I'm just back from a brand that sells coding kits to parents and schools through its own web shop. They want a two-wheeled robot car with an AI camera, for children from eight up, and expect to sell 10,000 a year. It is run by the BBC micro:bit V2 card (51.6 x 42 x 1.6 mm, 80 edge contacts at 1.27 pitch).

The camera recognises faces, signs and colours, with its lens at least 80 mm above the floor. A child walking behind must see its picture. Teachers want to change the view between lessons, from straight ahead to down at the floor. The classes own building bricks with 4.9 mm holes at 8 mm pitch and want to build onto the car. It must also follow a black line with the camera unplugged.

On fresh cells it should do 0.3 m/s on the level, climb a 10 degree ramp and cross 1 mm joins between floor mats. Supply is 4.5 V from cells that any shop sells, at about 3 W in normal use, for an hour.

It travels by parcel, in a space of 130 x 130 x 130 mm, and weighs at most 300 g with cells. Most returns today are broken parts and things connected the wrong way round, so reversed cells or plugs must do no harm. A 2 N nudge at the lens must not shift the camera. After a fall from a 0.75 m desk the car may come apart, but not break. Children pull at wheels: 20 N may take a wheel off, but must not loosen what drives it. EN 71-1 and EN 62115 apply, and the cells must need a tool to reach.

Factory cost should be 45 dollars without the card, for a shop price of 99.

We have the usual toy and electronics set-up: board assembly, moulding in plastic and rubber, a tool room, printing, and suppliers for castings, sheet metal, machined parts, springs, wire and packaging.

The designer's answer:

## What a lesson asks of the car

I plan on 260 g with cells, so the car weighs 2.6 N. A 10 degree ramp takes 2.6 x sin 10 = 0.45 N at the tread. On a 43 mm tyre that is 0.45 x 21.5 = 9.7 mN m, or 4.8 for each of two driven wheels. The supply gives 3 W / 4.5 V = 0.67 A, so an hour takes 0.67 Ah. The rest is handling: nudges, tugs and falls.

## The circuit board is the chassis

A moulded tub with a board inside is the usual toy layout. It adds a large mould, a set of screws and a second floor under everything. With 45 dollars to spend and a processor, camera and screen to pay for, I leave it out. A 1.6 mm FR4 board, 98.5 long and 73 wide between the wheels, carries everything.

Two wheels steer by their difference in speed. A third support stands 53.8 ahead of the axle. A second axle would scrub its tyres whenever the car turns on the spot.

The cells are the heaviest load. Under the board there is only 14.9 to the floor, and the box is 18 high. Behind the axle they would pull the weight back. So the box lies across the car, over the motors. I estimate the centre of mass about 20 ahead of the axle and 42 up, so the car tips back at atan(20/42), about 25 degrees. With the box behind the axle, that 20 would fall to about 10.

## Motors that reach into their wheels

The common yellow gearmotor weighs about 30 g. Two of them, in place of 19 g of N20 motors, bring the car to about 300 g, with nothing in hand. The N20 is 12 x 10 with a 3 mm D shaft. At 51:1 and 4.5 V it gives 190 rpm unloaded, 10 mN m rated and 37 stalled, against the 4.8 needed. Top speed is 190/60 x pi x 0.043 = 0.43 m/s. A 100:1 gearbox would give 0.22 and miss the target.

Each gearbox overhangs the board's edge and enters its hollow hub by 2.9. The tread's middle then lies only 3.5 outside the gearbox's front, so a knock on the tyre has a short lever on the shaft. With the whole 18.5 wide tyre outside the gearbox, the lever would be over 9.

A moulded ABS bracket holds each motor down with two M2 screws. Its lip drops 1.1 in front of the gearbox's rear plate, so a tug on the wheel ends at the bracket and not at the motor's solder joints. Left and right brackets are the same piece, as are the hubs. The natural rubber tyre has a 36.2 seat stretched over a 37 rim, with a lip on each side.

## A ball under the nose

A fixed stud would catch on mat joins. A 12 mm steel ball rolls over them in any direction. It turns against four 3.5 mm balls in an acetal cage, whose lower edge is 2.2 above the floor. A flat acetal cap shuts the cage under the board.

## Cells behind a screw

Three AA cells give 4.5 V. AAA cells would save weight, but at 0.67 A they yield only about half an amp-hour, short of the hour. The ABS tray rests on the two brackets' roofs, with a peg in each, and two legs are screwed to the board from below. The lid slides until its two hooks click into windows in the tray's end, and a screw locks it, so it needs a tool.

The contacts are stamped from plain nickelled steel 0.4 thick. That steel is soft, so three coil springs supply the contact force. A MOSFET blocks reversed cells, and a resettable fuse follows it.

## Bricks instead of servos

A pan and tilt head would change the view by software. It needs two servos, a bracket and more current, some dollars out of 45. The classes already own bricks, so the mast is made of them: two T beams screwed to the nose, a seven-hole beam across them, and a 5 x 7 frame standing on that. All are ABS at 8 mm pitch. The lens comes to 94 above the floor.

Six acetal pins join the bricks. The frame stands on a flat 5.8 wide, so it tips about an edge 2.9 from its two pins. A 2 N nudge at the lens, 62 above that joint, pulls each pin with 2 x 62 / (2 x 2.9) = 21 N. I estimate that a pin lets go at about 30 N, still to be tested. A harder knock then unclips the mast, which a child can put back.

## Camera in front, screen behind

One ABS housing, 9 thick, takes the 2 inch screen in its back and the vision board in its open front. Two M4 bolts hold it to the frame. I buy the processor as a finished module, which spares us its fine layout at this volume. The cover is flat, so it is laser cut from 2 mm frosted acrylic and needs no mould. Four turned brass posts space it, and its screws run on through the board into brass inserts.

Two infrared sensors hang under the board, 8.4 above the floor, and read a line without the camera. The board also carries headlights, a remote receiver and servo headers.

## Leads that fit one way

The camera lead has four wires and a keyed plug at each end. The battery plug is keyed too. The battery leads leave the tray between two jaws 1.0 apart, which grip their 1.2 insulation, so a pull doesn't reach the solder. Each motor has two short leads to the board. The screen's tail is folded so that the vision board lifts 20 clear with it plugged in.

## Building and mending

The board is soldered first. Motors and brackets follow, then caster, T beams, battery box and wheels. The beam is pinned on, and the finished camera with its frame clicks onto two pins. Lead, card, cells and lid come last. Because the camera is only clipped on, it can also travel unclipped, laid flat above the car.

Changing cells takes one screw. Changing a motor takes more: the box sits on the brackets, so its two screws come out first, and two leads are unsoldered.

## Check against the brief

- Size: met, about 106 x 116.5 x 116 over the mast bolts' ends and the switch knob, in a space of 130 each way.
- Mass: met by estimate, 260 g against 300.
- Lens height: met, 94 against 80. The picture from behind: missed. The screen faces back, but the camera lead loops behind it and hides a strip. A clip on the housing must lead it down beside the screen; the lead's run and length, which must also let the camera look down, are still to be worked out.
- Card and bricks: met. The card has its 80-way socket, and the bricks have 4.9 holes at 8 pitch.
- Faces, signs and colours: not shown. The K210 module and a 2 MP camera are there, but the recognition software must still be chosen and tried before release.
- Looking down: to be tested. It needs some of the class's own bricks, and the lead's reach and the focus are unproven.
- Line following: to be tested on real mats.
- Speed: met by calculation. Even at the ramp's 4.8 mN m, more than the level takes, 190 x (1 - 4.8/37) = 165 rpm gives 0.37 m/s on fresh cells, against 0.3. The motors could lose 0.7 of their 4.5 V in fuse, bridge and leads and still reach 0.3.
- Ramp: torque met, 4.8 against 10 mN m. Grip is to be tested.
- Mat joins: met by calculation. The cage clears the floor by 2.2. With about 1 N on it, the ball needs 1 x 3.3 / 5 = 0.66 N of push to climb 1 mm, and the motors give 2 x 10 / 21.5 = 0.93 N at their rating. Grip is to be tested here too.
- Supply: 4.5 V met. The 3 W and the hour are to be tested. With everything but added servos at its peak, the car can draw 1.2 A, or 5.4 W.
- Nudge: missed, as the car tips at 0.55 N. The pins' hold is to be tested.
- Desk fall and wheel tug: to be tested.
- Reversed cells and plugs: met in part. The MOSFET blocks a wholly reversed set of cells, and the battery and camera plugs are keyed. A single reversed cell meets two stops beside each plus contact, 6.4 apart, which let only a nub through. They stand 2.0 from the wall and, with their draft, keep its flat end 0.7 from the contact's dimple at 1.2. The contacts' ribs alone, at 1.6, would leave 0.3; if its end bridged that, the other cells could charge it until it burst. Two ribs on the lid stop a turned card by its buttons, 0.9 above its socket. A servo plug can still be turned. A 1 kΩ resistor in each signal line then holds the current into the board to 4.5 V / 1000 Ω = 4.5 mA; whether the servo itself comes to harm is to be tested.
- EN 71-1 and EN 62115: to be tested. Tool access to the cells is met.
- Cost: not costed. A priced parts list must show the 45 dollars before release. The board as chassis, the brick mast, the shared left and right pieces and a cover without a mould serve it.

Some weak spots stay open. The car is light and tall: if its wheels hold, a steady push of 2.6 x 20 / 94 = 0.55 N on the lens from the front tips it back. With the wheels 98 apart, its base reaches only 98 / 2 x (1 - 20 / 53.8) = 31 to each side of the centre of mass, so 2.6 x 31 / 94 = 0.86 N from the side tips it too. To stand 2 N from every side, the base would have to reach 2 x 94 / 2.6 = 72. That takes a foot 72 - 20 = 52 behind the axle, which would lift the driven wheels at a ramp's start. There are no encoders, so the car runs only as straight as its motors match. The cover clears the frame's top by 0.1, and the fitter must set it on the bolts' play. The frame's mould needs four slides. The lid's snap and the pins' barbs need trials on first mouldings.

The camera lead's clip isn't in the model that follows yet, and it holds up the release. Will you accept a car that tips under the nudge if its camera stays in place?

design.py (build123d, millimetres) builds the pieces and their assembly, and ends with product, the parts list, where each made piece names the folder of its shop programs. Its other words: bodies: what moves as one, the first standing still; joins: how the copies of a body hold; joints: a tree, each at 0 in the pose drawn; holds_by: the pair that keeps a setting, or hand, or load; rattles: tumbles in a closed room; stops: copies that meet at the end of a range; couples: gears, screws, belts and cables; rolls: how it runs on the floor; cables: drawn only; order: each copy with the way it comes from, and how far; show: about six seconds of the product at work; along: threaded on before the wire is fixed; yearly: how many are made in a year; spec: the ratings, loads, sizes and flows of such a product; drives: what moves each axis. Part 1 of 2:

FILE: design.py
"""Two-wheeled teaching car with a micro:bit, and an AI camera on a mast of bricks.

The axle lies on x = 0, the nose points to -x, and the car's left is -y.
"""
from functools import cache
from math import cos, pi, radians, sin, sqrt, tan

from build123d import *


SIDES = (-1, 1)  # left, right
ENDS = (-1, 1)
UP = (Align.CENTER, Align.CENTER, Align.MIN)
DOWN = (Align.CENTER, Align.CENTER, Align.MAX)
DRAFT = 1
FINE_DRAFT = 0.6  # bricks and bores
PCB = 1.6
PIN_PITCH = 2.54  # pin headers
XH_PITCH = 2.5  # JST XH plugs

# Wheel
TYRE_D, TYRE_W = 43, 18.5
TRACK = 98
TYRE_MOUTH_D, TYRE_LIP = 27.4, 0.8
TYRE_WALL_D = 32  # where the dish meets the sidewall
TYRE_SHOULDER, TYRE_CROWN = 2.2, 0.8
GROOVES, GROOVE_W, GROOVE_DEEP = 20, 2.2, 1.5
GROOVE_WAVE, GROOVE_WAVE_L = 1, 17
TREAD_RIB_W, TREAD_RIB_SUNK = 0.8, 0.4
HUB_D, HUB_W, HUB_WALL = 37, 12.8, 1.4
TYRE_STRETCH = 0.8  # on the diameter
HUB_BEAD_D, HUB_BEAD_H = 26.8, 0.3  # a rounded bead round a shallow dish, with a collar at the shaft
HUB_DISH_D, HUB_DISH_H, HUB_COLLAR_D = 21.5, 0.2, 7
HUB_BOSS_D, HUB_BOSS_L = 6, 8.9
HUB_RIBS, HUB_RIB_T, HUB_RIB_LOW = 6, 1, 3
HUB_CLEAR_D = 19  # room for the gearbox
HUB_SLIT_W, HUB_SLIT_L = 0.8, 6.5
HUB_GRIP = 0.03  # interference of the bore on the shaft
CRUSH_W, CRUSH_H = 0.7, 0.2  # a rib on the flat, which the shaft crushes; it takes up the moulding's scatter
WHEEL_ANGLE = 36
AXLE_Z = TYRE_D / 2

# N20 gearmotor, 12 x 10 with a 3 mm D shaft
MOTOR_W, MOTOR_H = 12, 10
GEARBOX_L, CAN_L, END_CAP_L = 9, 14, 1
MOTOR_Y = 45.5  # the gearbox's front
SHAFT_D, SHAFT_FLAT, SHAFT_L = 3, 2.5, 9.3
PLATE_T, MIDDLE_PLATE = 0.8, 5.2
PILLAR_X, PILLAR_Y = 3.9, 3.1
MODULE, GEAR_CENTRES, GEAR_PIN_ANGLE, GEAR_PIN_D, SPINDLE_D = 0.15, 3.6, 33, 0.7, 1
MESHES = [(15, 32), (14, 33), (13, 35), (10, 38)]  # pinion and wheel, from the motor on; 51.45 to 1
MOTOR_TAG_X, MOTOR_TAG_L = 3.5, 2
MOTOR_END = GEARBOX_L + CAN_L + END_CAP_L

# Chassis board
DECK = AXLE_Z - MOTOR_H / 2  # its top face
BELLY = DECK - PCB
NOSE_X, NOSE_R = -65, 47.5
WING_X, WING_TIP_R, WING_ROOT_R = -25.5, 4, 2
WAIST_W, TAIL_X, TAIL_R = 73, 33.5, 6
WING_HOLE_X, WING_HOLE_Y = -20.5, 32.3
M2_HOLE, M3_HOLE, M4_HOLE, M25_HOLE = 2.2, 3.2, 4.3, 2.7
PIN_HOLE, LEAD_HOLE = 1, 0.8
MOTOR_PAD_Y = 13

# Motor bracket
BRACKET_W, BRACKET_WALL, BRACKET_ROOF, BRACKET_R = 11.5, 1.4, 2.2, 2
SADDLE_PLAY = 0.1  # round the can and at the gearbox's rear plate
SADDLE_RIB_X, SADDLE_RIB_L, SADDLE_GRIP = 2.4, 8, 0.1  # two crush ribs bear on the can's flat when the ears sit on the board
TONGUE_W, LIP_T, LIP_H, LIP_FOOT_W = 6, 1.6, 1.1, 1.6  # a lip between the gearbox's plates takes the pull on a wheel
DOWEL_D, DOWEL_H, DOWEL_PLAY = 2.6, 1.6, 0.3  # the battery box's pegs in the roofs
EAR_X, EAR_W, EAR_H, EAR_FLOOR = 9.6, 7, 3.4, 1.6
M2_NUT_AF = 4  # ISO 4032
BRACKET_Y = MOTOR_Y - GEARBOX_L - BRACKET_W / 2
BRACKET_H = MOTOR_H + BRACKET_ROOF
TONGUE_END = BRACKET_W / 2 + PLATE_T + SADDLE_PLAY + LIP_T

# Ball caster
CASTER_X = -53.8
BALL_D, ROLLER_D, BALL_PLAY = 12, 3.5, 0.2
ROLLERS, ROLLER_R = 4, 5.6
CAGE_D, CAGE_FOOT, CAGE_LIP, CAGE_LIP_D = 15.6, 3.4, 2.2, 11.6
WINDOW_W = 2.7  # 0.8 narrower than the roller that bears behind it
CAGE_EAR_Y, CAGE_EAR_D, CAGE_EAR_Z = 8.2, 5, 6
CASTER_CAP_T, CASTER_CAP_PLAY = 1.7, 0.15
PILOT_D, PILOT_L = 1.6, 7.4  # for a tapping screw 2 x 8
ROLLER_Z = BALL_D / 2 + sqrt(((BALL_D + ROLLER_D) / 2 + 0.02) ** 2 - ROLLER_R**2)
ROLLER_SEAT = ROLLER_R - BALL_PLAY / 2  # the centre of its slot's round end
ROLLER_FLOOR = ROLLER_Z - ROLLER_D / 2 - BALL_PLAY

# Battery box for three AA cells (IEC LR6)
BOX_W, BOX_L, BOX_H = 48, 68, 18
BOX_SEAM, BOX_WALL, BOX_FLOOR, BOX_END_WALL = 11.7, 1.4, 1.4, 1.8
BOX_CORNER_R, BOX_EDGE_R = 1.8, 0.9
LID_GAP = 0.15
LATCH_X = 9.2
HOOK_W, HOOK_T, HOOK_PLAY = 5.2, 1.1, 0.2
HOOK_WINDOW_H = 3
LEDGE_W, LEDGE_H, LEDGE_PLAY, HOOK_CATCH = 0.6, 0.5, 0.1, 0.35  # each hook's barb clicks in behind a ledge in its window
LATCH_W, LATCH_DROP, LATCH_T = 6.4, 4, 1
NUB_W, NUB_H = 2.6, 1.8
WIRE_SLOT_X, WIRE_SLOT_W, WIRE_SLOT_Z = 16.5, 2.6, 3
WIRE_GRIP, WIRE_JAW_T, WIRE_JAW_H = 1, 1, 3.2
CHANNEL_H, CHANNEL_NIBS, CHANNEL_NIB_PITCH = 1.8, 3, 21  # the black lead's way along the front wall
LEG_X, LEG_D, LEG_CORE_D = 18, 5.6, 2.8  # two legs are screwed to the board
LID_SCREW_Y, LID_WELL_D, LID_BOSS_D = 27.5, 4.1, 4.6
GRIP_Y, GRIP_PITCH, GRIP_W, GRIP_LENGTHS = -23.5, 2, 1, (6.5, 4.8, 3.1, 1.4)
CELL_D, CELL_L, CELL_PITCH = 14.3, 50.3, 14.8
RIB_T = 1
CONTACT_T, CONTACT_H, CONTACT_R, CONTACT_SLOT, CONTACT_LAP = 0.4, 11, 0.6, 0.6, 1.2
DIMPLE_D, DIMPLE_H = 2.8, 0.8
TAG_W, TAG_H, TAG_HOLE = 3, 2.6, 1.2
SPRING_D, SPRING_WIRE, SPRING_L, SPRING_FREE, SPRING_COILS = 5.6, 0.5, 4.4, 8.5, 3.5
CONTACT_W, CONTACT_PLAY = 10, 0.2
BARB_H, BARB_L, BARB_Z, BARB_R = 0.4, 2.5, 5.5, 0.2  # a tooth on each edge of a contact bites into its rib
CELL_PLAY = 0.5  # under the lid's ribs; the thickest cell is 14.5
CELL_STOP_GAP, CELL_STOP_W, CELL_STOP_T = 6.4, 3, 1.4  # two stops beside each plus contact let a nub through, but not a cell's flat end
CARD_STOP_L, CARD_STOP_W = 2.4, 2  # two ribs on the lid catch the buttons of a card put in back to front
BOX_Z = DECK + BRACKET_H
CELL_Z = BOX_FLOOR + CELL_D / 2
BAY_LEFT = BOX_END_WALL - BOX_L / 2
BAY_RIGHT = BAY_LEFT + 2 * CONTACT_T + DIMPLE_H + CELL_L + SPRING_L

# Bricks, to the Technic standard: pitch 8, holes 4.9, counterbores 0.8 deep
PITCH, BRICK_W, BRICK_H = 8, 7.8, 7.8
BRICK_HOLE, BRICK_BORE_H = 4.9, 0.8
BRICK_BORE = 6
BRICK_WALL, BRICK_POCKET, BRICK_RING_D, BRICK_BARREL_D, BRICK_LAND = 1.1, 2.8, 8, 6.9, 1.9
BEAM_HOLES = 7
FRAME_X, FRAME_Y = 3 * PITCH, 2 * PITCH  # its corner holes
BRICK_SEAT, MOUTH_DRAFT = 5.8, 5  # the band about a brick's parting has no draft, so that holes grip and the frame stands flat; the short faces beyond it have more
PEG_D, PEG_BORE, PEG_COLLAR_D = 4.85, 3.1, 5.7
PEG_SLOT_W, PEG_SLOT_L = 1.8, 6.2
PEG_RIBS, PEG_RIB_R, PEG_RIB_KNEE = 4, 0.7, 3.2
PEG_RIB_ROOT_D, PEG_RIB_TIP_D = 4.92, 5.1  # across the ribs: tight in the hole at the collar, and bending the legs in at the tip
PEG_BARB_D, PEG_BARB_W = 5.7, 4.8  # across the slit and along it: with the legs bent in, a barb passes the hole
PEG_BARB_Z, PEG_RAMP = 6.8, 0.45  # the ramp bears on the edge of the counterbore's floor and draws the bricks together
PEG_L = BRICK_H - 0.05
STEM_HOLE = 3.3  # a T beam's last hole is narrow, to give the M3 screw's head a seat
MAST_X = -60
TEE_Y = 2 * PITCH
NOSE_SCREW_X = MAST_X + 2 * PITCH
FRAME_Z = DECK + 2 * BRICK_H + BRICK_W / 2 + FRAME_Y

# Vision module; across, up and forward from the middle of its back
CASE_W, CASE_H, CASE_T, CASE_R, CASE_WALL = 58.5, 43, 9, 6, 1.5
LENS_RISE = 26  # above the mast bolts
TAB_W, TAB_R, TAB_BOSS_D = 39, 2, 7.4
SCREEN_W, SCREEN_H, SCREEN_T, SCREEN_PLAY = 52, 36.4, 2.4, 0.2
CASE_FLOOR = 3.6
FLEX_SLOT_W, FLEX_SLOT_H, FLEX_SLOT_Y = 14, 2.5, -16
SD_SLOT_W, SD_SLOT_Z, USB_SLOT_W = 16.4, 4.2, 10.4
POST_X, POST_Y = 23.75, 14.5
POST_D, POST_L, POST_CHAMFER, COVER_SCREW_D = 5, 7, 0.2, 2.5
INSERT_D, INSERT_L, INSERT_KNURLS = 3.5, 3, 20
INSERT_HOLE_D, INSERT_HOLE_L, CASE_BOSS_D = 3.2, 4.05, 6.5  # the hole is 0.3 under the knurl, which the melt fills
VISION_W, VISION_H, VISION_R = 55, 39.5, 4.3
COVER_W, COVER_H, COVER_T, COVER_HOLE, LENS_HOLE = 60, 44, 2, 2.9, 9
KEY_X, KEY_Y = 14.2, 17.6
SIDE_KEY_X, SIDE_KEY_Y = -25.5, 6.5
KEY_FEET, KEY_FOOT_Y, SIDE_KEY_FEET = 3.7, 1, 3.9  # each key's shell has two soldered feet on the side of its button
FILL_LIGHT_Y, CAMERA_FLEX_Y, SCREEN_FLEX_Y = 10.3, -16, -13
LINK_SOCKET_X, LINK_SOCKET_L, LINK_PLUG_L, LINK_WIRE_Z = 20.6, 7.4, 3.2, 3.3
USB_X, SD_X = 25.3, -19.6  # the USB-C mouth lies within 0.3 of the outside, so that a plug goes home
USB_PEG_X, USB_PEG_Y, USB_PEG_HOLE = -2.605, 2.89, 0.65  # GCT USB4110
PROCESSOR_X, PROCESSOR_Y, PROCESSOR_W, PROCESSOR_H = 3.5, -4.6, 25.4, 3.3  # Sipeed M1, on the board's side toward the screen
SIGNAL_LAMP_X, SIGNAL_LAMP_Y = (20.5, 25.6), 9.3
FLEX_T, FLEX_Z, FLEX_GRIP = 0.2, 0.8, 2.5  # a flex tail in its socket
CASE_X = MAST_X + BRICK_H / 2 + CASE_T
BOLT_Z = FRAME_Z + FRAME_Y
LENS_Z = BOLT_Z + LENS_RISE

# micro:bit V2 and its 80-way edge socket, 1.27 pitch
CARD_W, CARD_H, CARD_R = 51.6, 42, 3
CARD_X, CARD_Z = -28.6, 21
CARD_HOLES, CARD_HOLE_Y, CARD_HOLE_D = (-22, -11.6, 0, 11.6, 22), 7.3, 4
MATRIX_Y, MATRIX_PITCH = 20.2, 4
CARD_KEY_X, CARD_RESET_X, CARD_JST_X = 20, -9.6, -19
SOCKET_L, SOCKET_W, SOCKET_H = 57, 6.2, 10.7

# Parts that stand on the chassis board
LAMP_X, LAMP_Y, LAMP_D, LAMP_L, LAMP_FLANGE_D = -37.3, 29.5, 10, 13.7, 11
LAMP_LEAD, LAMP_LEAD_PITCH, LAMP_LEAD_BACK = 0.5, 1.7, 2.4
SWITCH_X, SWITCH_L, SWITCH_W, SWITCH_H, SWITCH_TRAVEL, SWITCH_PITCH = 28.7, 12.8, 5.6, 7, 3, 3
RECEIVER_X, RECEIVER_Y = 30, -15.7
SERVO_X, SERVO_Y = 28.8, 16.1
POWER_X, POWER_Y = 29, 27.6
LINK_X, LINK_PLUG_H = -41.5, 18
SHROUD_H, SHROUD_FLOOR, SHROUD_WALL, SHROUD_PLAY, PLUG_KEY_W = 13.5, 4.5, 1.2, 0.1, 2.4  # the camera lead's keyed header
SENSOR_X, SENSOR_Y, SENSOR_PITCH = -37, 10.2, (2.8, 2.6)
LEAD_BELOW = 0.6  # clipped leads under the board
WIRE_D = 1.2


def row(count, pitch):
    """Places at even steps about zero."""
    return [(i - (count - 1) / 2) * pitch for i in range(count)]


def polar(radius, angle):
    return radius * cos(radians(angle)), radius * sin(radians(angle))


def corners(x, y):
    return [(i * x, j * y) for i in ENDS for j in ENDS]


BRACKET_SCREWS = corners(EAR_X, BRACKET_Y)
BOX_LEGS = [(end * LEG_X, 0) for end in ENDS]
CASTER_SCREWS = [(CASTER_X, side * CAGE_EAR_Y) for side in SIDES]
NOSE_SCREWS = [(NOSE_SCREW_X, side * TEE_Y) for side in SIDES]
WING_HOLES = [(WING_HOLE_X, side * WING_HOLE_Y) for side in SIDES]
POSTS = corners(POST_X, POST_Y)
USB_PEGS = [(USB_PEG_X, end * USB_PEG_Y) for end in ENDS]
LAMP_PINS = {side: [(LAMP_X + LAMP_LEAD_BACK, side * LAMP_Y + y) for y in row(4, LAMP_LEAD_PITCH)] for side in SIDES}
SENSOR_PINS = {side: [(SENSOR_X + x, side * SENSOR_Y + y) for x, y in corners(*(p / 2 for p in SENSOR_PITCH))] for side in SIDES}
MOTOR_PINS = {side: [(end * MOTOR_TAG_X, side * MOTOR_PAD_Y) for end in ENDS] for side in SIDES}
SERVO_PINS = [[(SERVO_X + x, SERVO_Y + y) for y in row(3, PIN_PITCH)] for x in row(3, PIN_PITCH)]
SWITCH_PINS = [(SWITCH_X, y) for y in row(3, SWITCH_PITCH)]
RECEIVER_PINS = [(RECEIVER_X, RECEIVER_Y + y) for y in row(3, PIN_PITCH)]
POWER_PINS = [(POWER_X + x, POWER_Y) for x in row(2, XH_PITCH)]
LINK_PINS = [(LINK_X, y) for y in row(4, PIN_PITCH)]
GEAR_PINS = [polar(GEAR_CENTRES, GEAR_PIN_ANGLE + turn) for turn in (0, 180)]


# ---------------------------------------------------------------- chassis

def chassis_outline():
    centre = NOSE_X + NOSE_R
    tip = sqrt(NOSE_R**2 - (WING_X - centre) ** 2)
    with BuildSketch() as outline:
        with BuildLine():
            ThreePointArc((WING_X, tip), (NOSE_X, 0), (WING_X, -tip))
            Polyline((WING_X, -tip), (WING_X, -WAIST_W / 2), (TAIL_X, -WAIST_W / 2), (TAIL_X, WAIST_W / 2), (WING_X, WAIST_W / 2), (WING_X, tip))
        make_face()
        fillet(outline.vertices().group_by(Axis.X)[-1], TAIL_R)
        fillet([v for v in outline.vertices() if abs(v.Y) > tip - 0.1], WING_TIP_R)
        fillet([v for v in outline.vertices() if abs(v.X - WING_X) < 0.1 and abs(v.Y) < WAIST_W / 2 + 0.1], WING_ROOT_R)
    return outline.sketch


def make_chassis_board():
    pins = [*sum(SERVO_PINS, []), *SWITCH_PINS, *POWER_PINS, *LINK_PINS, *sum(MOTOR_PINS.values(), [])]
    leads = [*sum(LAMP_PINS.values(), []), *sum(SENSOR_PINS.values(), []), *RECEIVER_PINS]
    with BuildPart() as board:
        with BuildSketch():
            add(chassis_outline())
            for places, d in ((BRACKET_SCREWS + CASTER_SCREWS + BOX_LEGS, M2_HOLE), (NOSE_SCREWS, M3_HOLE), (WING_HOLES, BRICK_HOLE), (pins, PIN_HOLE), (leads, LEAD_HOLE)):
                with Locations(*places):
                    Circle(d / 2, mode=Mode.SUBTRACT)
        extrude(amount=PCB)
    return board.part


@cache
def make_motor_bracket():
    """A saddle over the motor's can, with a nut pocket in each ear. The gearbox's rear plate is caught between its +y face and its lip."""
    half, ceiling = MOTOR_W / 2 + BRACKET_WALL, MOTOR_H + SADDLE_PLAY
    with BuildPart() as bracket:
        with BuildSketch():
            Rectangle(2 * half, BRACKET_W)
        extrude(amount=BRACKET_H, taper=FINE_DRAFT)
        fillet(bracket.edges().group_by(Axis.Z)[-1].filter_by(Axis.Y), BRACKET_R)
        with BuildSketch():
            SlotCenterToCenter(2 * EAR_X, EAR_W)
        extrude(amount=EAR_H, taper=DRAFT)
        with BuildSketch(Plane.XZ):
            with Locations((0, MOTOR_H / 2)):
                Circle(MOTOR_W / 2 + SADDLE_PLAY)
            Trapezoid(MOTOR_W + 4 * SADDLE_PLAY, MOTOR_H / 2, 90 - DRAFT, align=(Align.CENTER, Align.MIN))
            Rectangle(2 * half, 2 * ceiling, mode=Mode.INTERSECT)
        extrude(amount=BRACKET_W, both=True, mode=Mode.SUBTRACT)
        with BuildSketch(Plane.XZ):  # crush ribs
            with Locations(*[(end * SADDLE_RIB_X, ceiling) for end in ENDS]):
                Polygon((-CRUSH_W / 2, 0), (0, -SADDLE_PLAY - SADDLE_GRIP), (CRUSH_W / 2, 0), align=None)
        extrude(amount=SADDLE_RIB_L / 2, both=True)
        with Locations((0, TONGUE_END, BRACKET_H)):
            Box(TONGUE_W, TONGUE_END, BRACKET_H - ceiling, align=(Align.CENTER, Align.MAX, Align.MAX))
        with BuildSketch(Plane.XZ.offset(-TONGUE_END)):  # the lip tapers to clear the first gear and the pillar
            Polygon((-TONGUE_W / 2, ceiling), (-LIP_FOOT_W / 2, MOTOR_H - LIP_H), (LIP_FOOT_W / 2, MOTOR_H - LIP_H), (TONGUE_W / 2, ceiling), align=None)
        extrude(amount=LIP_T)
        chamfer(bracket.edges().filter_by(Axis.X).filter_by_position(Axis.Z, MOTOR_H - LIP_H - 0.01, MOTOR_H - LIP_H + 0.01), 0.3)  # lead-in
        with Locations((0, 0, BRACKET_H)):
            Cylinder((DOWEL_D + DOWEL_PLAY) / 2, BRACKET_H - ceiling, align=DOWN, mode=Mode.SUBTRACT)
        with BuildSketch(Plane.XY.offset(EAR_FLOOR)):
            with GridLocations(2 * EAR_X, 0, 2, 1):
                RegularPolygon(M2_NUT_AF / 2 + 0.04, 6, major_radius=False, rotation=30)
        extrude(amount=EAR_H, mode=Mode.SUBTRACT)
        with GridLocations(2 * EAR_X, 0, 2, 1):
            Cylinder(M2_HOLE / 2, EAR_H, align=UP, mode=Mode.SUBTRACT)
    return bracket.part


# ---------------------------------------------------------------- wheels

@cache
def make_hub():
    """A cup about z, closed on the outer side; the gearbox reaches into it."""
    face, floor = HUB_W / 2, HUB_W / 2 - HUB_WALL
    lean = HUB_W * tan(radians(FINE_DRAFT))
    with BuildPart() as hub:
        with BuildSketch(Plane.XZ) as section:
            rim, bore = HUB_D / 2, HUB_D / 2 - HUB_WALL
            dish, collar = face - HUB_DISH_H, HUB_COLLAR_D / 2
            with BuildLine():
                bead = ThreePointArc((HUB_BEAD_D / 2, face), ((HUB_BEAD_D + HUB_DISH_D) / 4, face + HUB_BEAD_H), (HUB_DISH_D / 2, face))
                Polyline(bead @ 1, (HUB_DISH_D / 2 - HUB_DISH_H, dish), (collar, dish), (collar - HUB_DISH_H, face), (0, face), (0, floor), (bore - lean, floor), (bore, -face), (rim, -face),
                         (rim - lean, face), bead @ 0)
            make_face()
            fillet([v for v in section.vertices() if v.X > bore - 1 and v.Y > 0], 0.8)
        revolve(axis=Axis.Z)
        with BuildSketch(Plane.XY.offset(floor)):
            Circle(HUB_BOSS_D / 2)
        extrude(amount=HUB_WALL - HUB_BOSS_L, taper=FINE_DRAFT)
        for start, height in ((HUB_BOSS_D / 2 - 0.5, HUB_RIB_LOW), (HUB_CLEAR_D / 2, HUB_W - HUB_WALL)):
            end = bore + HUB_WALL / 3
            with BuildSketch(Plane.XY.offset(floor)):
                with PolarLocations((start + end) / 2, HUB_RIBS, 180 / HUB_RIBS):
                    Rectangle(end - start, HUB_RIB_T + 0.15)
            extrude(amount=-height, taper=FINE_DRAFT)
        with BuildSketch():  # D bore of the N20 shaft, and the slit that lets it spring
            Circle((SHAFT_D - HUB_GRIP) / 2)
            with Locations((SHAFT_D / 2 - SHAFT_FLAT, 0)):
                Rectangle(SHAFT_D, SHAFT_D, align=(Align.MAX, Align.CENTER), mode=Mode.SUBTRACT)
                Polygon((0, -CRUSH_W / 2), (CRUSH_H, 0), (0, CRUSH_W / 2), align=None, mode=Mode.SUBTRACT)
            Rectangle(HUB_SLIT_L, HUB_SLIT_W, align=(Align.MIN, Align.CENTER))
        extrude(amount=HUB_W, both=True, mode=Mode.SUBTRACT)
        with Locations((0, 0, face - HUB_BOSS_L)):
            Cone(SHAFT_D / 2 + 0.3, SHAFT_D / 2 - 0.8, 1.1, align=UP, mode=Mode.SUBTRACT)  # lead-in
    return hub.part


def tyre_body():
    """The tyre's outside, without tread or seat."""
    top, side = TYRE_D / 2, TYRE_W / 2
    lip = HUB_W / 2 + TYRE_LIP
    with BuildPart() as body:
        with BuildSketch(Plane.XZ) as section:
            with BuildLine():
                crown = ThreePointArc((top - TYRE_CROWN, side), (top, 0), (top - TYRE_CROWN, -side))
                Polyline(crown @ 1, (TYRE_WALL_D / 2, -side), (TYRE_MOUTH_D / 2, -lip), (0, -lip), (0, lip), (TYRE_MOUTH_D / 2, lip), (TYRE_WALL_D / 2, side), crown @ 0)
            make_face()
            fillet([v for v in section.vertices() if v.X > top - 2 * TYRE_CROWN], TYRE_SHOULDER)
            fillet([v for v in section.vertices() if abs(v.X - TYRE_WALL_D / 2) < 0.01], 1.5)
        revolve(axis=Axis.Z)
    return body.part


@cache
def make_tyre():
    """A shell with wavy blocks, whose two lips close round the hub."""
    wave = [(GROOVE_WAVE * sin(2 * pi * z / GROOVE_WAVE_L), z) for z in row(11, (TYRE_W + 1) / 10)]
    floor = TYRE_D / 2 - GROOVE_DEEP
    with BuildPart() as groove:
        with BuildSketch(Plane.YZ.offset(TYRE_WALL_D / 2)):
            with BuildLine():
                front = Spline(*[(y + GROOVE_W / 2, z) for y, z in wave])
                back = Spline(*[(y - GROOVE_W / 2, z) for y, z in wave])
                Line(front @ 0, back @ 0)
                Line(front @ 1, back @ 1)
            make_face()
        extrude(amount=TYRE_D / 2, dir=(1, 0, 0))
        with BuildSketch(Plane.XZ):  # the groove's floor follows the crown; a thin rib runs round its middle
            with BuildLine():
                arc = ThreePointArc((floor - 2 * TYRE_CROWN, TYRE_W / 2 + 1), (floor, 0), (floor - 2 * TYRE_CROWN, -TYRE_W / 2 - 1))
                Polyline(arc @ 1, (0, -TYRE_W / 2 - 1), (0, TYRE_W / 2 + 1), arc @ 0)
            make_face()
            Rectangle(TYRE_D / 2 - TREAD_RIB_SUNK, TREAD_RIB_W, align=(Align.MIN, Align.CENTER))
        revolve(axis=Axis.Z, mode=Mode.SUBTRACT)
    with BuildPart() as tyre:
        add(tyre_body())
        with PolarLocations(0, GROOVES):
            add(groove.part, mode=Mode.SUBTRACT)
        with BuildSketch(Plane.XZ) as seat:
            Rectangle((HUB_D - TYRE_STRETCH) / 2, HUB_W, align=(Align.MIN, Align.CENTER))
            fillet(seat.vertices().group_by(Axis.X)[-1], 0.6)
            Rectangle(TYRE_MOUTH_D / 2, TYRE_W, align=(Align.MIN, Align.CENTER))
        revolve(axis=Axis.Z, mode=Mode.SUBTRACT)
    return tyre.part


# ---------------------------------------------------------------- caster

def make_caster_cage():
    """Open at the top; its lip is narrower than the ball. z = 0 is the floor."""
    lean = (BELLY - CAGE_FOOT) * tan(radians(FINE_DRAFT))
    socket = BALL_D / 2 + BALL_PLAY
    with BuildPart() as cage:
        with BuildSketch(Plane.XZ):
            Polygon((0, CAGE_LIP), (CAGE_LIP_D / 2, CAGE_LIP), (CAGE_D / 2 - lean, CAGE_FOOT + 0.4), (CAGE_D / 2, BELLY), (0, BELLY), align=None)
        revolve(axis=Axis.Z)
        with BuildSketch(Plane.XY.offset(BELLY)):
            SlotCenterToCenter(2 * CAGE_EAR_Y, CAGE_EAR_D, rotation=90)
        extrude(amount=CAGE_EAR_Z - BELLY, taper=FINE_DRAFT)
        with BuildSketch(Plane.XZ):
            with BuildLine():
                bowl = CenterArc((0, BALL_D / 2), socket, -90, 90)
                Polyline(bowl @ 1, (socket + lean, BELLY), (0, BELLY), bowl @ 0)
            make_face()
        revolve(axis=Axis.Z, mode=Mode.SUBTRACT)
        with BuildSketch(Plane.XY.offset(ROLLER_FLOOR)):
            with PolarLocations(ROLLER_SEAT - 1, ROLLERS, 180 / ROLLERS):
                SlotCenterToCenter(2, ROLLER_D + BALL_PLAY)
        extrude(amount=BELLY - ROLLER_FLOOR, taper=-FINE_DRAFT, mode=Mode.SUBTRACT)
        with BuildSketch(Plane.XY.offset(ROLLER_FLOOR)):
            with PolarLocations(CAGE_D / 2, ROLLERS, 180 / ROLLERS):
                Rectangle(ROLLER_D + 1, WINDOW_W)
        extrude(amount=BELLY - ROLLER_FLOOR, taper=-FINE_DRAFT, mode=Mode.SUBTRACT)
        with Locations(*[(0, side * CAGE_EAR_Y, BELLY) for side in SIDES]):
            Cylinder(PILOT_D / 2, PILOT_L, align=DOWN, mode=Mode.SUBTRACT)
    return cage.part


def make_caster_cap():
    """Shuts the cage under the board; the rollers bear on its four lobes."""
    with BuildPart() as cap:
        with BuildSketch():
            Circle(BALL_D / 2 + BALL_PLAY - CASTER_CAP_PLAY)
            with PolarLocations(ROLLER_SEAT / 2, ROLLERS):
                SlotCenterToCenter(ROLLER_SEAT, ROLLER_D + BALL_PLAY - 2 * CASTER_CAP_PLAY)
            with PolarLocations(CAGE_D / 2, ROLLERS):
                Rectangle(CAGE_D / 2, WINDOW_W - 2 * CASTER_CAP_PLAY)
            Circle(CAGE_D / 2 - CASTER_CAP_PLAY, mode=Mode.INTERSECT)
            Circle(ROLLER_R - ROLLER_D / 2 - 0.4, mode=Mode.SUBTRACT)
        extrude(amount=CASTER_CAP_T)
    return cap.part


# ---------------------------------------------------------------- battery box

def box_body(inset=0.0, floor=0.0):
    """The closed box, drafted both ways from its seam; with inset and floor, the room inside."""
    with BuildPart() as body:
        for height in (BOX_H - BOX_SEAM - floor, floor - BOX_SEAM):
            with BuildSketch(Plane.XY.offset(BOX_SEAM)):
                RectangleRounded(BOX_W - 2 * inset, BOX_L - 2 * inset, max(BOX_CORNER_R - inset, 0.6))
            extrude(amount=height, taper=FINE_DRAFT)
        if not inset:
            fillet(body.edges().group_by(Axis.Z)[0] + body.edges().group_by(Axis.Z)[-1], BOX_EDGE_R)
    return body.part


def latch_outline(play):
    """The two ears of the lid, as seen on the box's right end."""
    with BuildSketch() as ears:
        with Locations(*[(end * LATCH_X, BOX_SEAM) for end in ENDS]):
            Trapezoid(LATCH_W + 2 * play, LATCH_DROP + play, 90 - DRAFT, rotation=180, align=(Align.CENTER, Align.MIN))
        fillet(ears.vertices().group_by(Axis.Y)[0], 1 + play)
    return ears.sketch


CEILING = BOX_H - BOX_FLOOR
HOOK_Z = CEILING - LEDGE_H - LEDGE_PLAY  # the top of the hooks' shanks
BAY_SIDE = BOX_W / 2 - BOX_WALL - 0.1  # at the floor
NUB_Z = BOX_SEAM - LATCH_DROP + 1.3 + NUB_H / 2
RIGHT_END = Plane.XZ.offset(-BOX_L / 2)  # its normal points into the box


def wire_slot():
    """The room of the leads' way out; its inner part narrows to two jaws that grip them."""
    wide, narrow, inside = WIRE_SLOT_W / 2, WIRE_GRIP / 2, BOX_WALL + LATCH_T
    funnel = [(narrow, 0), (narrow, WIRE_JAW_H), (wide, WIRE_JAW_H + WIRE_SLOT_W), (wide + BOX_SEAM * tan(radians(DRAFT)), BOX_SEAM)]
    with BuildPart() as slot:
        with BuildSketch(RIGHT_END):
            with Locations((WIRE_SLOT_X, WIRE_SLOT_Z)):
                Trapezoid(WIRE_SLOT_W, BOX_SEAM, 90 + DRAFT, align=(Align.CENTER, Align.MIN))
        extrude(amount=inside - WIRE_JAW_T - 0.2, both=True)
        with BuildSketch(RIGHT_END):
            with Locations((WIRE_SLOT_X, WIRE_SLOT_Z)):
                Polygon(*funnel, *[(-x, z) for x, z in reversed(funnel)], align=None)
        extrude(amount=inside)
    return slot.part


def hook_windows():
    """The room of the two windows in the left end; each has a ledge along its inner upper edge."""
    outside, ledge, sill = -BOX_L / 2 - 1, BAY_LEFT - LEDGE_W, CEILING - HOOK_WINDOW_H
    with BuildPart() as windows:
        with BuildSketch(*[Plane.YZ.offset(end * LATCH_X) for end in ENDS]):
            Polygon((outside, sill), (BAY_LEFT, sill), (BAY_LEFT, CEILING - LEDGE_H), (ledge, CEILING - LEDGE_H), (ledge - LEDGE_H, CEILING), (outside, CEILING), align=None)
        extrude(amount=HOOK_W / 2 + HOOK_PLAY, both=True)
    return windows.part


def make_battery_tray():
    """Rests on the motor brackets, pegged to their roofs; a leg before and one behind them are screwed to the board."""
    floor = Plane.XY.offset(BOX_FLOOR)
    channel = -CELL_PITCH - CONTACT_W / 2 - CONTACT_PLAY - RIB_T  # the face of its rib
    with BuildPart() as tray:
        add(box_body())
        with Locations((0, BAY_LEFT, BOX_SEAM)):  # only the left end stands at full height
            Box(2 * BOX_W, BOX_L, BOX_H, align=(Align.CENTER, Align.MIN, Align.MIN), mode=Mode.SUBTRACT)
        with BuildSketch(floor):  # cell bay and wire room, and the black lead's gap in the wall between them
            with Locations((0, BAY_LEFT)):
                RectangleRounded(2 * BAY_SIDE, BOX_L - BOX_END_WALL - BOX_WALL - LATCH_T + 0.2, 0.5, align=(Align.CENTER, Align.MIN))
            with Locations((channel, BAY_RIGHT)):
                Rectangle(BOX_W, BOX_WALL, align=Align.MIN, mode=Mode.SUBTRACT)
        extrude(amount=BOX_H, taper=-FINE_DRAFT, mode=Mode.SUBTRACT)
        with BuildSketch(floor):  # ribs between the cells
            with Locations(*[(x, (BAY_LEFT + BAY_RIGHT) / 2) for x in row(2, CELL_PITCH)]):
                Rectangle(RIB_T, CELL_L - 6)
        extrude(amount=3)
        with BuildSketch(floor):  # the channel's rib, with nibs that hold the lead down
            with Locations((channel, (BAY_LEFT + BAY_RIGHT) / 2)):
                Rectangle(RIB_T, CELL_L - 4, align=(Align.MIN, Align.CENTER))
            with Locations(*[(WIRE_GRIP - BAY_SIDE + 0.7, (BAY_LEFT + BAY_RIGHT) / 2 + y) for y in row(CHANNEL_NIBS, CHANNEL_NIB_PITCH)]):
                Circle(0.7)
        extrude(amount=CHANNEL_H)
        with BuildSketch(floor):  # angle ribs that the contacts slide down behind
            for wall, way in ((BAY_LEFT, 1), (BAY_RIGHT, -1)):
                for middle, cells in ((way * CELL_PITCH / 2, 2), (-way * CELL_PITCH, 1)):
                    for end in ENDS:
                        edge = middle + end * (contact_width(cells) / 2 + CONTACT_PLAY)
                        with Locations((edge + end * RIB_T / 2, wall)):
                            Rectangle(RIB_T, 2 * CONTACT_SLOT + 0.2)
                        with Locations((edge + end * (RIB_T - CONTACT_LAP) / 2, wall + way * (CONTACT_SLOT + RIB_T / 2))):
                            Rectangle(RIB_T + CONTACT_LAP, RIB_T)
            for x, way in CELLS:  # stops against a reversed cell, in front of each plus contact
                wall = BAY_RIGHT if way > 0 else BAY_LEFT
                with Locations(*[(x + end * (CELL_STOP_GAP + CELL_STOP_W) / 2, wall - way * (CONTACT_SLOT + CELL_STOP_T / 2)) for end in ENDS]):
                    Rectangle(CELL_STOP_W, CELL_STOP_T)
            with Locations((-CELL_PITCH, BAY_RIGHT + BOX_WALL / 2)):  # a buttress behind the first cell
                Rectangle(RIB_T, 3.5, align=(Align.CENTER, Align.MIN))
        extrude(amount=CELL_Z - BOX_FLOOR, taper=FINE_DRAFT)
        with BuildSketch(floor):
            with Locations((0, LID_SCREW_Y)):
                Circle(LID_BOSS_D / 2 + 0.1)
        extrude(amount=BOX_SEAM - BOX_FLOOR, taper=FINE_DRAFT)
        with BuildSketch(Plane.XY.offset(BOX_SEAM)):
            with Locations((0, LID_SCREW_Y)):
                Circle(PILOT_D / 2)
        extrude(amount=2 * BOX_FLOOR - BOX_SEAM, taper=FINE_DRAFT, mode=Mode.SUBTRACT)
        with BuildSketch():
            with Locations(*BOX_LEGS):
                Circle(LEG_D / 2)
        extrude(amount=-BRACKET_H, taper=DRAFT)
        with Locations(*[(x, y, -BRACKET_H) for x, y in BOX_LEGS]):
            Cylinder(PILOT_D / 2, PILOT_L, align=UP, mode=Mode.SUBTRACT)
            Cone(PILOT_D / 2 + 0.3, PILOT_D / 2, 0.3, align=UP, mode=Mode.SUBTRACT)  # lead-in
        with BuildSketch(floor):  # the legs are cored from inside
            with Locations(*BOX_LEGS):
                Circle(LEG_CORE_D / 2)
        extrude(amount=PILOT_L - BRACKET_H, taper=DRAFT, mode=Mode.SUBTRACT)
        with GridLocations(0, 2 * BRACKET_Y, 1, 2):
            Cylinder(DOWEL_D / 2, DOWEL_H, align=DOWN)
        chamfer(tray.edges().filter_by_position(Axis.Z, -DOWEL_H - 0.01, -DOWEL_H + 0.01), 0.4)
        add(hook_windows(), mode=Mode.SUBTRACT)
        with BuildSketch(RIGHT_END):  # recesses for the lid's ears, each with its nub
            add(latch_outline(LID_GAP))
            with Locations(*[(end * LATCH_X, NUB_Z) for end in ENDS]):
                Rectangle(NUB_W, NUB_H, mode=Mode.SUBTRACT)
        extrude(amount=LATCH_T + 0.05, mode=Mode.SUBTRACT)
        add(wire_slot(), mode=Mode.SUBTRACT)
    return tray.part


def make_battery_lid():
    """Slides to the left until its hooks click into the tray's windows and its ears sit on the nubs; a screw locks it."""
    edge = BAY_LEFT + LID_GAP
    with BuildPart() as lid:
        add(box_body())
        add(box_body(BOX_WALL, BOX_FLOOR), mode=Mode.SUBTRACT)
        with Locations((0, edge, BOX_SEAM)):
            Box(2 * BOX_W, 2 * BOX_L, BOX_H, align=(Align.CENTER, Align.MIN, Align.MIN), mode=Mode.INTERSECT)
        with BuildSketch(RIGHT_END):
            add(latch_outline(0))
        extrude(amount=LATCH_T)
        with BuildSketch(RIGHT_END):
            with Locations(*[(end * LATCH_X, NUB_Z) for end in ENDS]):
                Rectangle(NUB_W + 2 * LID_GAP, NUB_H + 2 * LID_GAP)
        extrude(amount=LATCH_T, mode=Mode.SUBTRACT)
        with BuildSketch(*[Plane.YZ.offset(end * LATCH_X) for end in ENDS]):  # hooks; a thumb on the grip bows the top, and their barbs dip under the ledges
            tip, low, ledge, barb = 0.1 - BOX_L / 2, HOOK_Z - HOOK_T, BAY_LEFT - LEDGE_W, LEDGE_PLAY + HOOK_CATCH
            Polygon((edge + 2.5, CEILING), (edge, CEILING), (edge, HOOK_Z), (ledge, HOOK_Z), (ledge - barb, HOOK_Z + barb), (ledge - barb - 0.1, HOOK_Z + barb), (tip, HOOK_Z), (tip, low), (edge + 1, low),
                    align=None)
        extrude(amount=HOOK_W / 2, both=True)
        with BuildSketch(Plane.XY.offset(CEILING)):  # the screw's well
            with Locations((0, LID_SCREW_Y)):
                Circle(LID_WELL_D / 2 + RIB_T + 0.05)
        extrude(amount=BOX_SEAM - CEILING, taper=FINE_DRAFT)
        with BuildSketch(Plane.XY.offset(BOX_SEAM + BOX_FLOOR)):
            with Locations((0, LID_SCREW_Y)):
                Circle(LID_WELL_D / 2 - 0.05)
        extrude(amount=BOX_H, taper=-FINE_DRAFT, mode=Mode.SUBTRACT)
        with Locations((0, LID_SCREW_Y, BOX_SEAM)):
            Cylinder(M2_HOLE / 2, BOX_H, align=UP, mode=Mode.SUBTRACT)
        with BuildSketch(Plane.XY.offset(CEILING)):  # ribs that keep the cells down
            with GridLocations(0, CELL_L / 2, 1, 2):
                Rectangle(3 * CELL_PITCH - 6, RIB_T)
        extrude(amount=BOX_FLOOR + CELL_D + CELL_PLAY - CEILING)
        with BuildSketch(Plane.XY.offset(BOX_SEAM)):  # ribs that stop a turned card
            with Locations(*[((BOX_WALL - BOX_W) / 2, side * (CARD_KEY_X + 1.5)) for side in SIDES]):
                Rectangle(CARD_STOP_L + BOX_WALL / 2, CARD_STOP_W, align=(Align.MAX, Align.CENTER))
        extrude(amount=CEILING - BOX_SEAM, taper=FINE_DRAFT)
        with BuildSketch(Plane.XY.offset(BOX_H)):  # thumb grip
            for i, length in enumerate(GRIP_LENGTHS):
                with Locations((0, GRIP_Y + i * GRIP_PITCH)):
                    Rectangle(length, GRIP_W)
        extrude(amount=-0.3, mode=Mode.SUBTRACT)
    return lid.part


CONTACT_FOOT = BOX_FLOOR - CELL_Z
TAG_HOLE_Y = CONTACT_FOOT + CONTACT_H + TAG_H - TAG_W / 2


def contact_width(cells):
    return CONTACT_W + (cells - 1) * CELL_PITCH


def contact_outline(cells, tag):
    """The corners of a contact for so many cells, each with its radius; the cells' axes lie on y = 0."""
    half, top, barb = contact_width(cells) / 2, CONTACT_FOOT + CONTACT_H, CONTACT_FOOT + BARB_Z
    right = [(half, CONTACT_FOOT, CONTACT_R), (half, barb - BARB_L, CONTACT_R), (half + BARB_H, barb, BARB_R), (half, barb + BARB_H, BARB_R), (half, top, CONTACT_R)]
    if tag:
        right += [(TAG_W / 2, top, CONTACT_R), (TAG_W / 2, top + TAG_H, CONTACT_R)]
    return right + [(-x, y, radius) for x, y, radius in reversed(right)]


def contact_plate(cells, tag):
    """Flat on z = 0, with a dimple on each cell's axis."""
    outline = contact_outline(cells, tag)
    with BuildPart() as plate:
        with BuildSketch() as blank:
            Polygon(*[(x, y) for x, y, radius in outline], align=None)
            for x, y, radius in outline:
                fillet(blank.vertices().sort_by_distance((x, y, 0))[0], radius)
            if tag:
                with Locations((0, TAG_HOLE_Y)):
                    Circle(TAG_HOLE / 2, mode=Mode.SUBTRACT)
        extrude(amount=CONTACT_T)
        with GridLocations(CELL_PITCH, 0, cells, 1):
            with Locations((0, 0, CONTACT_T)):
                Cone(DIMPLE_D / 2 + DIMPLE_H, DIMPLE_D / 2, DIMPLE_H, align=UP)
            Cone(DIMPLE_D / 2 + DIMPLE_H, DIMPLE_D / 2, DIMPLE_H, align=UP, mode=Mode.SUBTRACT)
    return plate.part


def make_bridge_contact():
    return contact_plate(2, False)


def make_end_contact():
    return contact_plate(1, True)


def make_cell_spring():
    with BuildPart() as spring:
        Cylinder(SPRING_D / 2, SPRING_L, align=UP)
        Cylinder(SPRING_D / 2 - SPRING_WIRE, SPRING_L, align=UP, mode=Mode.SUBTRACT)
    return spring.part


# ---------------------------------------------------------------- bricks

BRICK_FACES = [Plane((0, 0, end * BRICK_H / 2), x_dir=(1, 0, 0), z_dir=(0, 0, -end)) for end in ENDS]  # each looks into the brick


def brick_hole(length, d=BRICK_HOLE):
    """The room of a parallel hole along z through length, eased and counterbored at both ends."""
    floor, bore = length / 2 - BRICK_BORE_H, BRICK_BORE / 2
    half = [(d / 2, BRICK_SEAT / 2), (d / 2 + (floor - BRICK_SEAT / 2) * tan(radians(MOUTH_DRAFT)), floor), (bore - BRICK_BORE_H * tan(radians(MOUTH_DRAFT)), floor), (bore, length / 2), (0, length / 2)]
    with BuildPart() as hole:
        with BuildSketch(Plane.XZ):
            Polygon(*[(r, -z) for r, z in reversed(half)], *half, align=None)
        revolve(axis=Axis.Z)
    return hole.part


def beam(bars, screw=None):
    """A brick of straight bars, each a list of its holes, about its middle plane."""
    holes = sorted({hole for bar in bars for hole in bar})
    with BuildPart() as brick:
        for bar in bars:
            with BuildSketch():
                SlotArc(Edge.make_line(bar[0], bar[-1]), BRICK_W)
            extrude(amount=BRICK_H / 2, both=True, taper=FINE_DRAFT)
        for bar in bars:  # a channel joins the counterbores; pockets lie between the holes
            with BuildSketch(*BRICK_FACES):
                SlotArc(Edge.make_line(bar[0], bar[-1]), BRICK_W - 2 * BRICK_WALL)
            extrude(amount=BRICK_POCKET, taper=DRAFT, mode=Mode.SUBTRACT)
        with BuildSketch():
            with Locations(*holes):
                Circle(BRICK_BARREL_D / 2)
        extrude(amount=BRICK_H / 2 - BRICK_BORE_H, both=True, taper=DRAFT)
        for hole in holes:
            with Locations(hole):
                add(brick_hole(BRICK_H, STEM_HOLE if hole == screw else BRICK_HOLE), mode=Mode.SUBTRACT)
    return brick.part


@cache
def make_t_beam():
    stem = [(i * PITCH, 0) for i in range(3)]
    return beam([[(0, y) for y in row(3, PITCH)], stem], screw=stem[-1])


def make_beam():
    return beam([[(0, y) for y in row(BEAM_HOLES, PITCH)]])


FRAME_FACE_HOLES = [(x, end * FRAME_Y) for x in row(4, 2 * PITCH) for end in ENDS]
FRAME_CROSS_HOLES = [  # each looks outward from the middle of its bar
    *[Plane((x, end * FRAME_Y, 0), x_dir=(0, 0, -1), z_dir=(0, end, 0)) for x in row(3, 2 * PITCH) for end in ENDS],
    *[Plane((end * FRAME_X, y, 0), x_dir=(0, 0, -1), z_dir=(end, 0, 0)) for y in row(3, PITCH) for end in ENDS],
]


def cross_hole():
    """The room of a parallel hole through a bar of the frame, with its outer counterbore."""
    floor, bore = BRICK_W / 2 - BRICK_BORE_H, BRICK_BORE / 2
    with BuildPart() as hole:
        with BuildSketch(Plane.XZ):
            Polygon((0, -BRICK_W / 2), (BRICK_HOLE / 2, -BRICK_W / 2), (BRICK_HOLE / 2, floor), (bore - BRICK_BORE_H * tan(radians(MOUTH_DRAFT)), floor), (bore, BRICK_W / 2), (0, BRICK_W / 2), align=None)
        revolve(axis=Axis.Z)
    return hole.part


def cross_hole_recess():
    """The room of a cross hole's inner counterbore, which is open and drafted toward the frame's back."""
    with BuildPart() as recess:
        with BuildSketch(Plane.XY.offset(BRICK_BORE_H - BRICK_W / 2).rotated((0, -FINE_DRAFT, 0))):
            Circle(BRICK_BORE / 2)
            Trapezoid(BRICK_BORE, BRICK_H, 90 + DRAFT, rotation=-90, align=(Align.CENTER, Align.MIN))
        extrude(amount=-BRICK_BORE_H - 0.3)
    return recess.part


def make_frame():
    """5 x 7 pitches, lying about its middle plane with its front to +z."""
    long, high = 2 * FRAME_X, 2 * FRAME_Y
    with BuildPart() as pockets:
        with BuildSketch(*BRICK_FACES):
            Rectangle(long + BRICK_W - 2 * BRICK_WALL, high + BRICK_W - 2 * BRICK_WALL)
        extrude(amount=BRICK_POCKET, taper=DRAFT)
        with BuildSketch(*BRICK_FACES):
            Rectangle(long - BRICK_W + 2 * BRICK_WALL, high - BRICK_W + 2 * BRICK_WALL)
        extrude(amount=BRICK_H / 2, taper=-DRAFT, mode=Mode.SUBTRACT)
        with BuildSketch():
            with Locations(*FRAME_FACE_HOLES):
                Circle(BRICK_RING_D / 2)
            with Locations(*[hole.origin for hole in FRAME_CROSS_HOLES if hole.z_dir.Y]):
                Rectangle(BRICK_LAND, BRICK_W - 0.4)
            with Locations(*[hole.origin for hole in FRAME_CROSS_HOLES if hole.z_dir.X]):
                Rectangle(BRICK_W - 0.4, BRICK_LAND)
        extrude(amount=BRICK_H / 2, both=True, taper=DRAFT, mode=Mode.SUBTRACT)
        with Locations(*FRAME_CROSS_HOLES):
            Cylinder(BRICK_BARREL_D / 2, BRICK_W, mode=Mode.SUBTRACT)
            with Locations((0, 0, -BRICK_W / 2)):  # the wall steps round each inner counterbore
                Box(BRICK_H, PITCH, BRICK_BORE_H + BRICK_WALL, align=(Align.MIN, Align.CENTER, Align.MIN), mode=Mode.SUBTRACT)
    with BuildPart() as frame:
        with BuildSketch():
            RectangleRounded(long + BRICK_W, high + BRICK_W, BRICK_W / 2)
        extrude(amount=BRICK_SEAT / 2, both=True)
        for face in frame.faces().filter_by(Axis.Z):
            extrude(face, (BRICK_H - BRICK_SEAT) / 2, taper=MOUTH_DRAFT)
        with BuildSketch():
            Rectangle(long - BRICK_W, high - BRICK_W)
        extrude(amount=BRICK_H / 2, both=True, taper=-FINE_DRAFT, mode=Mode.SUBTRACT)
        add(pockets.part, mode=Mode.SUBTRACT)
        with Locations(*FRAME_FACE_HOLES):
            add(brick_hole(BRICK_H), mode=Mode.SUBTRACT)
        with Locations(*FRAME_CROSS_HOLES):
            add(cross_hole(), mode=Mode.SUBTRACT)
            add(cross_hole_recess(), mode=Mode.SUBTRACT)
    return frame.part

@cache
def make_friction_pin():
    """Two pitches long, about z. Each end is slit into two legs, which press their ribs on the hole and snap into its counterbore."""
    collar, crest = BRICK_BORE_H - 0.05, PEG_BARB_Z + PEG_RAMP
    with BuildPart() as rib:
        for z, across in ((collar, PEG_RIB_ROOT_D), (PEG_RIB_KNEE, PEG_RIB_ROOT_D), (PEG_BARB_Z, PEG_RIB_TIP_D)):
            with BuildSketch(Plane.XY.offset(z)):
                with Locations((PEG_RIB_R - across / 2, 0)):
                    Circle(PEG_RIB_R)
        loft(ruled=True)
    with BuildPart() as pin:
        for z, across, along in ((PEG_BARB_Z, PEG_D - 0.02, PEG_BARB_W), (crest, PEG_BARB_D, PEG_BARB_W), (crest + 0.05, PEG_BARB_D, PEG_BARB_W), (PEG_L, PEG_BARB_W, PEG_BARB_W - 0.1)):
            with BuildSketch(Plane.XY.offset(z)):
                SlotOverall(across, along)
        loft(ruled=True)
        Cylinder(PEG_COLLAR_D / 2, collar, align=UP)
        Cylinder(PEG_D / 2, PEG_BARB_Z, align=UP)
        with PolarLocations(0, PEG_RIBS, 180 / PEG_RIBS):
            add(rib.part)
        Cone(PEG_BORE / 2, PEG_BORE / 2 + PEG_L * tan(radians(FINE_DRAFT)), PEG_L, align=UP, mode=Mode.SUBTRACT)
        with BuildSketch(Plane.XZ):
            with Locations((0, PEG_L)):
                SlotOverall(2 * PEG_SLOT_L, PEG_SLOT_W, rotation=90)
        extrude(amount=PEG_COLLAR_D, both=True, mode=Mode.SUBTRACT)
        mirror(about=Plane.XY)
    return pin.part


# ---------------------------------------------------------------- vision module

def case_outline():
    with BuildSketch() as outline:
        RectangleRounded(CASE_W, CASE_H, CASE_R)
        with Locations((0, -LENS_RISE - BRICK_W / 2)):
            RectangleRounded(TAB_W, LENS_RISE, TAB_R, align=(Align.CENTER, Align.MIN))
        fillet([v for v in outline.vertices() if abs(abs(v.X) - TAB_W / 2) < 0.01 and abs(v.Y + CASE_H / 2) < 0.01], TAB_R)
    return outline.sketch


def case_notches():
    """For the memory card on the right and the USB-C plug on the left; both are open to the front."""
    with BuildPart() as notches:
        for side, width, floor, radius in ((-1, SD_SLOT_W, SD_SLOT_Z, 0.3), (1, USB_SLOT_W, CASE_FLOOR + 0.1, 1.5)):
            with BuildSketch(Plane.YZ.offset(side * CASE_W / 2)) as notch:
                with Locations((0, floor)):
                    Trapezoid(width, CASE_T, 90 + DRAFT, align=(Align.CENTER, Align.MIN))
                fillet(notch.vertices().group_by(Axis.Y)[0], radius)
            extrude(amount=2 * CASE_WALL, both=True)
    return notches.part


def make_module_housing():
    """The screen lies in its back (z = 0), the board in its open front; the tab below takes the mast bolts."""
    seat = CASE_T - PCB
    bolts = [(x, -LENS_RISE) for x in row(2, 2 * PITCH)]
    with BuildPart() as housing:
        with BuildSketch(Plane.XY.offset(CASE_T)):
            add(case_outline())
        extrude(amount=-CASE_T, taper=DRAFT)
        with BuildSketch(Plane.XY.offset(CASE_T)):
            RectangleRounded(CASE_W - 2 * CASE_WALL, CASE_H - 2 * CASE_WALL, CASE_R - CASE_WALL)
        extrude(amount=CASE_FLOOR - CASE_T, taper=FINE_DRAFT, mode=Mode.SUBTRACT)
        with BuildSketch():
            RectangleRounded(SCREEN_W + 2 * SCREEN_PLAY, SCREEN_H + 2 * SCREEN_PLAY, 0.4)
        extrude(amount=SCREEN_T, mode=Mode.SUBTRACT)
        with BuildSketch(Plane.XY.offset(CASE_T)):  # the tab is cored from the front
            with Locations((0, -CASE_H / 2)):
                RectangleRounded(TAB_W - 2 * CASE_WALL, LENS_RISE + BRICK_W / 2 - CASE_WALL - CASE_H / 2, 0.6, align=(Align.CENTER, Align.MAX))
        extrude(amount=CASE_WALL - CASE_T, taper=DRAFT, mode=Mode.SUBTRACT)
        with BuildSketch(Plane.XY.offset(CASE_T)):  # a boss for each bolt, with a rib to the wall above
            with Locations(*bolts):
                Circle(TAB_BOSS_D / 2)
        extrude(amount=CASE_WALL - CASE_T, taper=-FINE_DRAFT)
        with BuildSketch(Plane.XY.offset(CASE_T)):
            with Locations(*bolts):
                Rectangle(RIB_T, LENS_RISE - CASE_H / 2 + CASE_WALL / 2, align=(Align.CENTER, Align.MIN))
        extrude(amount=CASE_WALL - CASE_T, taper=-FINE_DRAFT)
        with BuildSketch(Plane.XY.offset(CASE_FLOOR)):  # bosses, run into the side walls
            for x, y in POSTS:
                with Locations((x, y)):
                    Circle(CASE_BOSS_D / 2)
                    Rectangle(CASE_W / 2 - POST_X - CASE_WALL / 2, CASE_BOSS_D / 2, align=(Align.MIN if x > 0 else Align.MAX, Align.CENTER))
        extrude(amount=seat - CASE_FLOOR, taper=DRAFT)
        with BuildSketch(Plane.XY.offset(seat)):
            with Locations(*POSTS):
                Circle(INSERT_HOLE_D / 2)
        extrude(amount=-INSERT_HOLE_L, taper=FINE_DRAFT, mode=Mode.SUBTRACT)
        with BuildSketch():
            with Locations(*bolts):
                Circle(M4_HOLE / 2)
        extrude(amount=CASE_T, taper=-FINE_DRAFT, mode=Mode.SUBTRACT)
        with BuildSketch():
            with Locations((0, FLEX_SLOT_Y)):
                SlotOverall(FLEX_SLOT_W, FLEX_SLOT_H)
        extrude(amount=CASE_FLOOR, mode=Mode.SUBTRACT)
        add(case_notches(), mode=Mode.SUBTRACT)
    return housing.part


def vision_outline():
    with BuildSketch() as outline:
        RectangleRounded(VISION_W, VISION_H, VISION_R)
    return outline.sketch


def make_vision_board():
    with BuildPart() as board:
        with BuildSketch():
            add(vision_outline())
            with Locations(*POSTS):
                Circle(M25_HOLE / 2, mode=Mode.SUBTRACT)
            with Locations(*[(USB_X + x, y) for x, y in USB_PEGS]):
                Circle(USB_PEG_HOLE / 2, mode=Mode.SUBTRACT)
        extrude(amount=PCB)
    return board.part


def make_post():
    """A round spacer; the cover's screw passes through it and the board into the housing's insert."""
    with BuildPart() as post:
        Cylinder(POST_D / 2, POST_L, align=UP)
        chamfer(post.edges().filter_by(GeomType.CIRCLE), POST_CHAMFER)
        Cylinder(M25_HOLE / 2, POST_L, align=UP, mode=Mode.SUBTRACT)
    return post.part


def make_cover():
    with BuildPart() as cover:
        with BuildSketch():
            RectangleRounded(COVER_W, COVER_H, CASE_R)
            Circle(LENS_HOLE / 2, mode=Mode.SUBTRACT)
            with Locations(*POSTS):
                Circle(COVER_HOLE / 2, mode=Mode.SUBTRACT)
        extrude(amount=COVER_T)
    return cover.part


# ---------------------------------------------------------------- bought: gearmotor; its front lies on z = 0, the shaft points to +z

def spur(teeth, angle, start, stop):
    """A small gear between two depths behind the gearbox's front, with a tooth at angle."""
    pitch = MODULE * teeth / 2
    flank = ((pitch - 1.2 * MODULE, 0.85), (pitch, 0.65), (pitch + 0.9 * MODULE, 0.25))  # two straights for the involute
    tooth = [(r, -w) for r, w in flank] + [(r, w) for r, w in reversed(flank)]
    with BuildPart() as gear:
        with BuildSketch(Plane.XY.offset(-stop)):
            Polygon(*[polar(r, angle + 360 * i / teeth + 180 / pi * w * MODULE / r) for i in range(teeth) for r, w in tooth], align=None)
        extrude(amount=stop - start)
    return gear.part


def can_section(wall=0.0):
    with BuildSketch() as section:
        Circle(MOTOR_W / 2 - wall)
        Rectangle(MOTOR_W, MOTOR_H - 2 * wall, mode=Mode.INTERSECT)
    return section.sketch


@cache
def make_gearbox_frame():
    with BuildPart() as frame:
        with BuildSketch(*[Plane.XY.offset(-depth) for depth in (0, MIDDLE_PLATE, GEARBOX_L - PLATE_T)]):
            RectangleRounded(MOTOR_W, MOTOR_H, 0.6)
        extrude(amount=-PLATE_T)
        with Locations((-PILLAR_X, PILLAR_Y), (PILLAR_X, -PILLAR_Y)):
            Cylinder(1.2, GEARBOX_L, align=DOWN)
        Cylinder(1.95, 0.6, align=UP)  # output bush
        Cylinder(SHAFT_D / 2 + 0.03, 3, mode=Mode.SUBTRACT)
        Cylinder(SPINDLE_D / 2 + 0.03, GEARBOX_L, align=DOWN, mode=Mode.SUBTRACT)
        with Locations((*GEAR_PINS[0], -MIDDLE_PLATE)):  # the first gear passes the middle plate
            Cylinder(1.4, PLATE_T, align=DOWN, mode=Mode.SUBTRACT)
        for pin, length in zip(GEAR_PINS, (GEARBOX_L, MIDDLE_PLATE + PLATE_T)):
            with Locations(pin):
                Cylinder(GEAR_PIN_D / 2, length, align=DOWN)
        with GridLocations(9, 0, 2, 1):
            Cylinder(0.8, PLATE_T, align=DOWN, mode=Mode.SUBTRACT)  # M1.6, unused
    return frame.part


def make_motor_can():
    with BuildPart() as can:
        extrude(can_section().moved(Pos(0, 0, -GEARBOX_L)), -CAN_L)
        extrude(can_section(0.5).moved(Pos(0, 0, -GEARBOX_L - 0.8)), -CAN_L, mode=Mode.SUBTRACT)
        Cylinder(SPINDLE_D / 2 + 0.03, MOTOR_END, align=DOWN, mode=Mode.SUBTRACT)
    return can.part


def make_motor_magnet():
    with BuildPart() as magnet:
        with BuildSketch(Plane.XY.offset(-GEARBOX_L - 2)):
            Circle(MOTOR_W / 2 - 0.5)
            Circle(4.1, mode=Mode.SUBTRACT)
            Rectangle(MOTOR_W, 6.2, align=(Align.MIN, Align.CENTER), mode=Mode.INTERSECT)
        extrude(amount=-8)
    return magnet.part
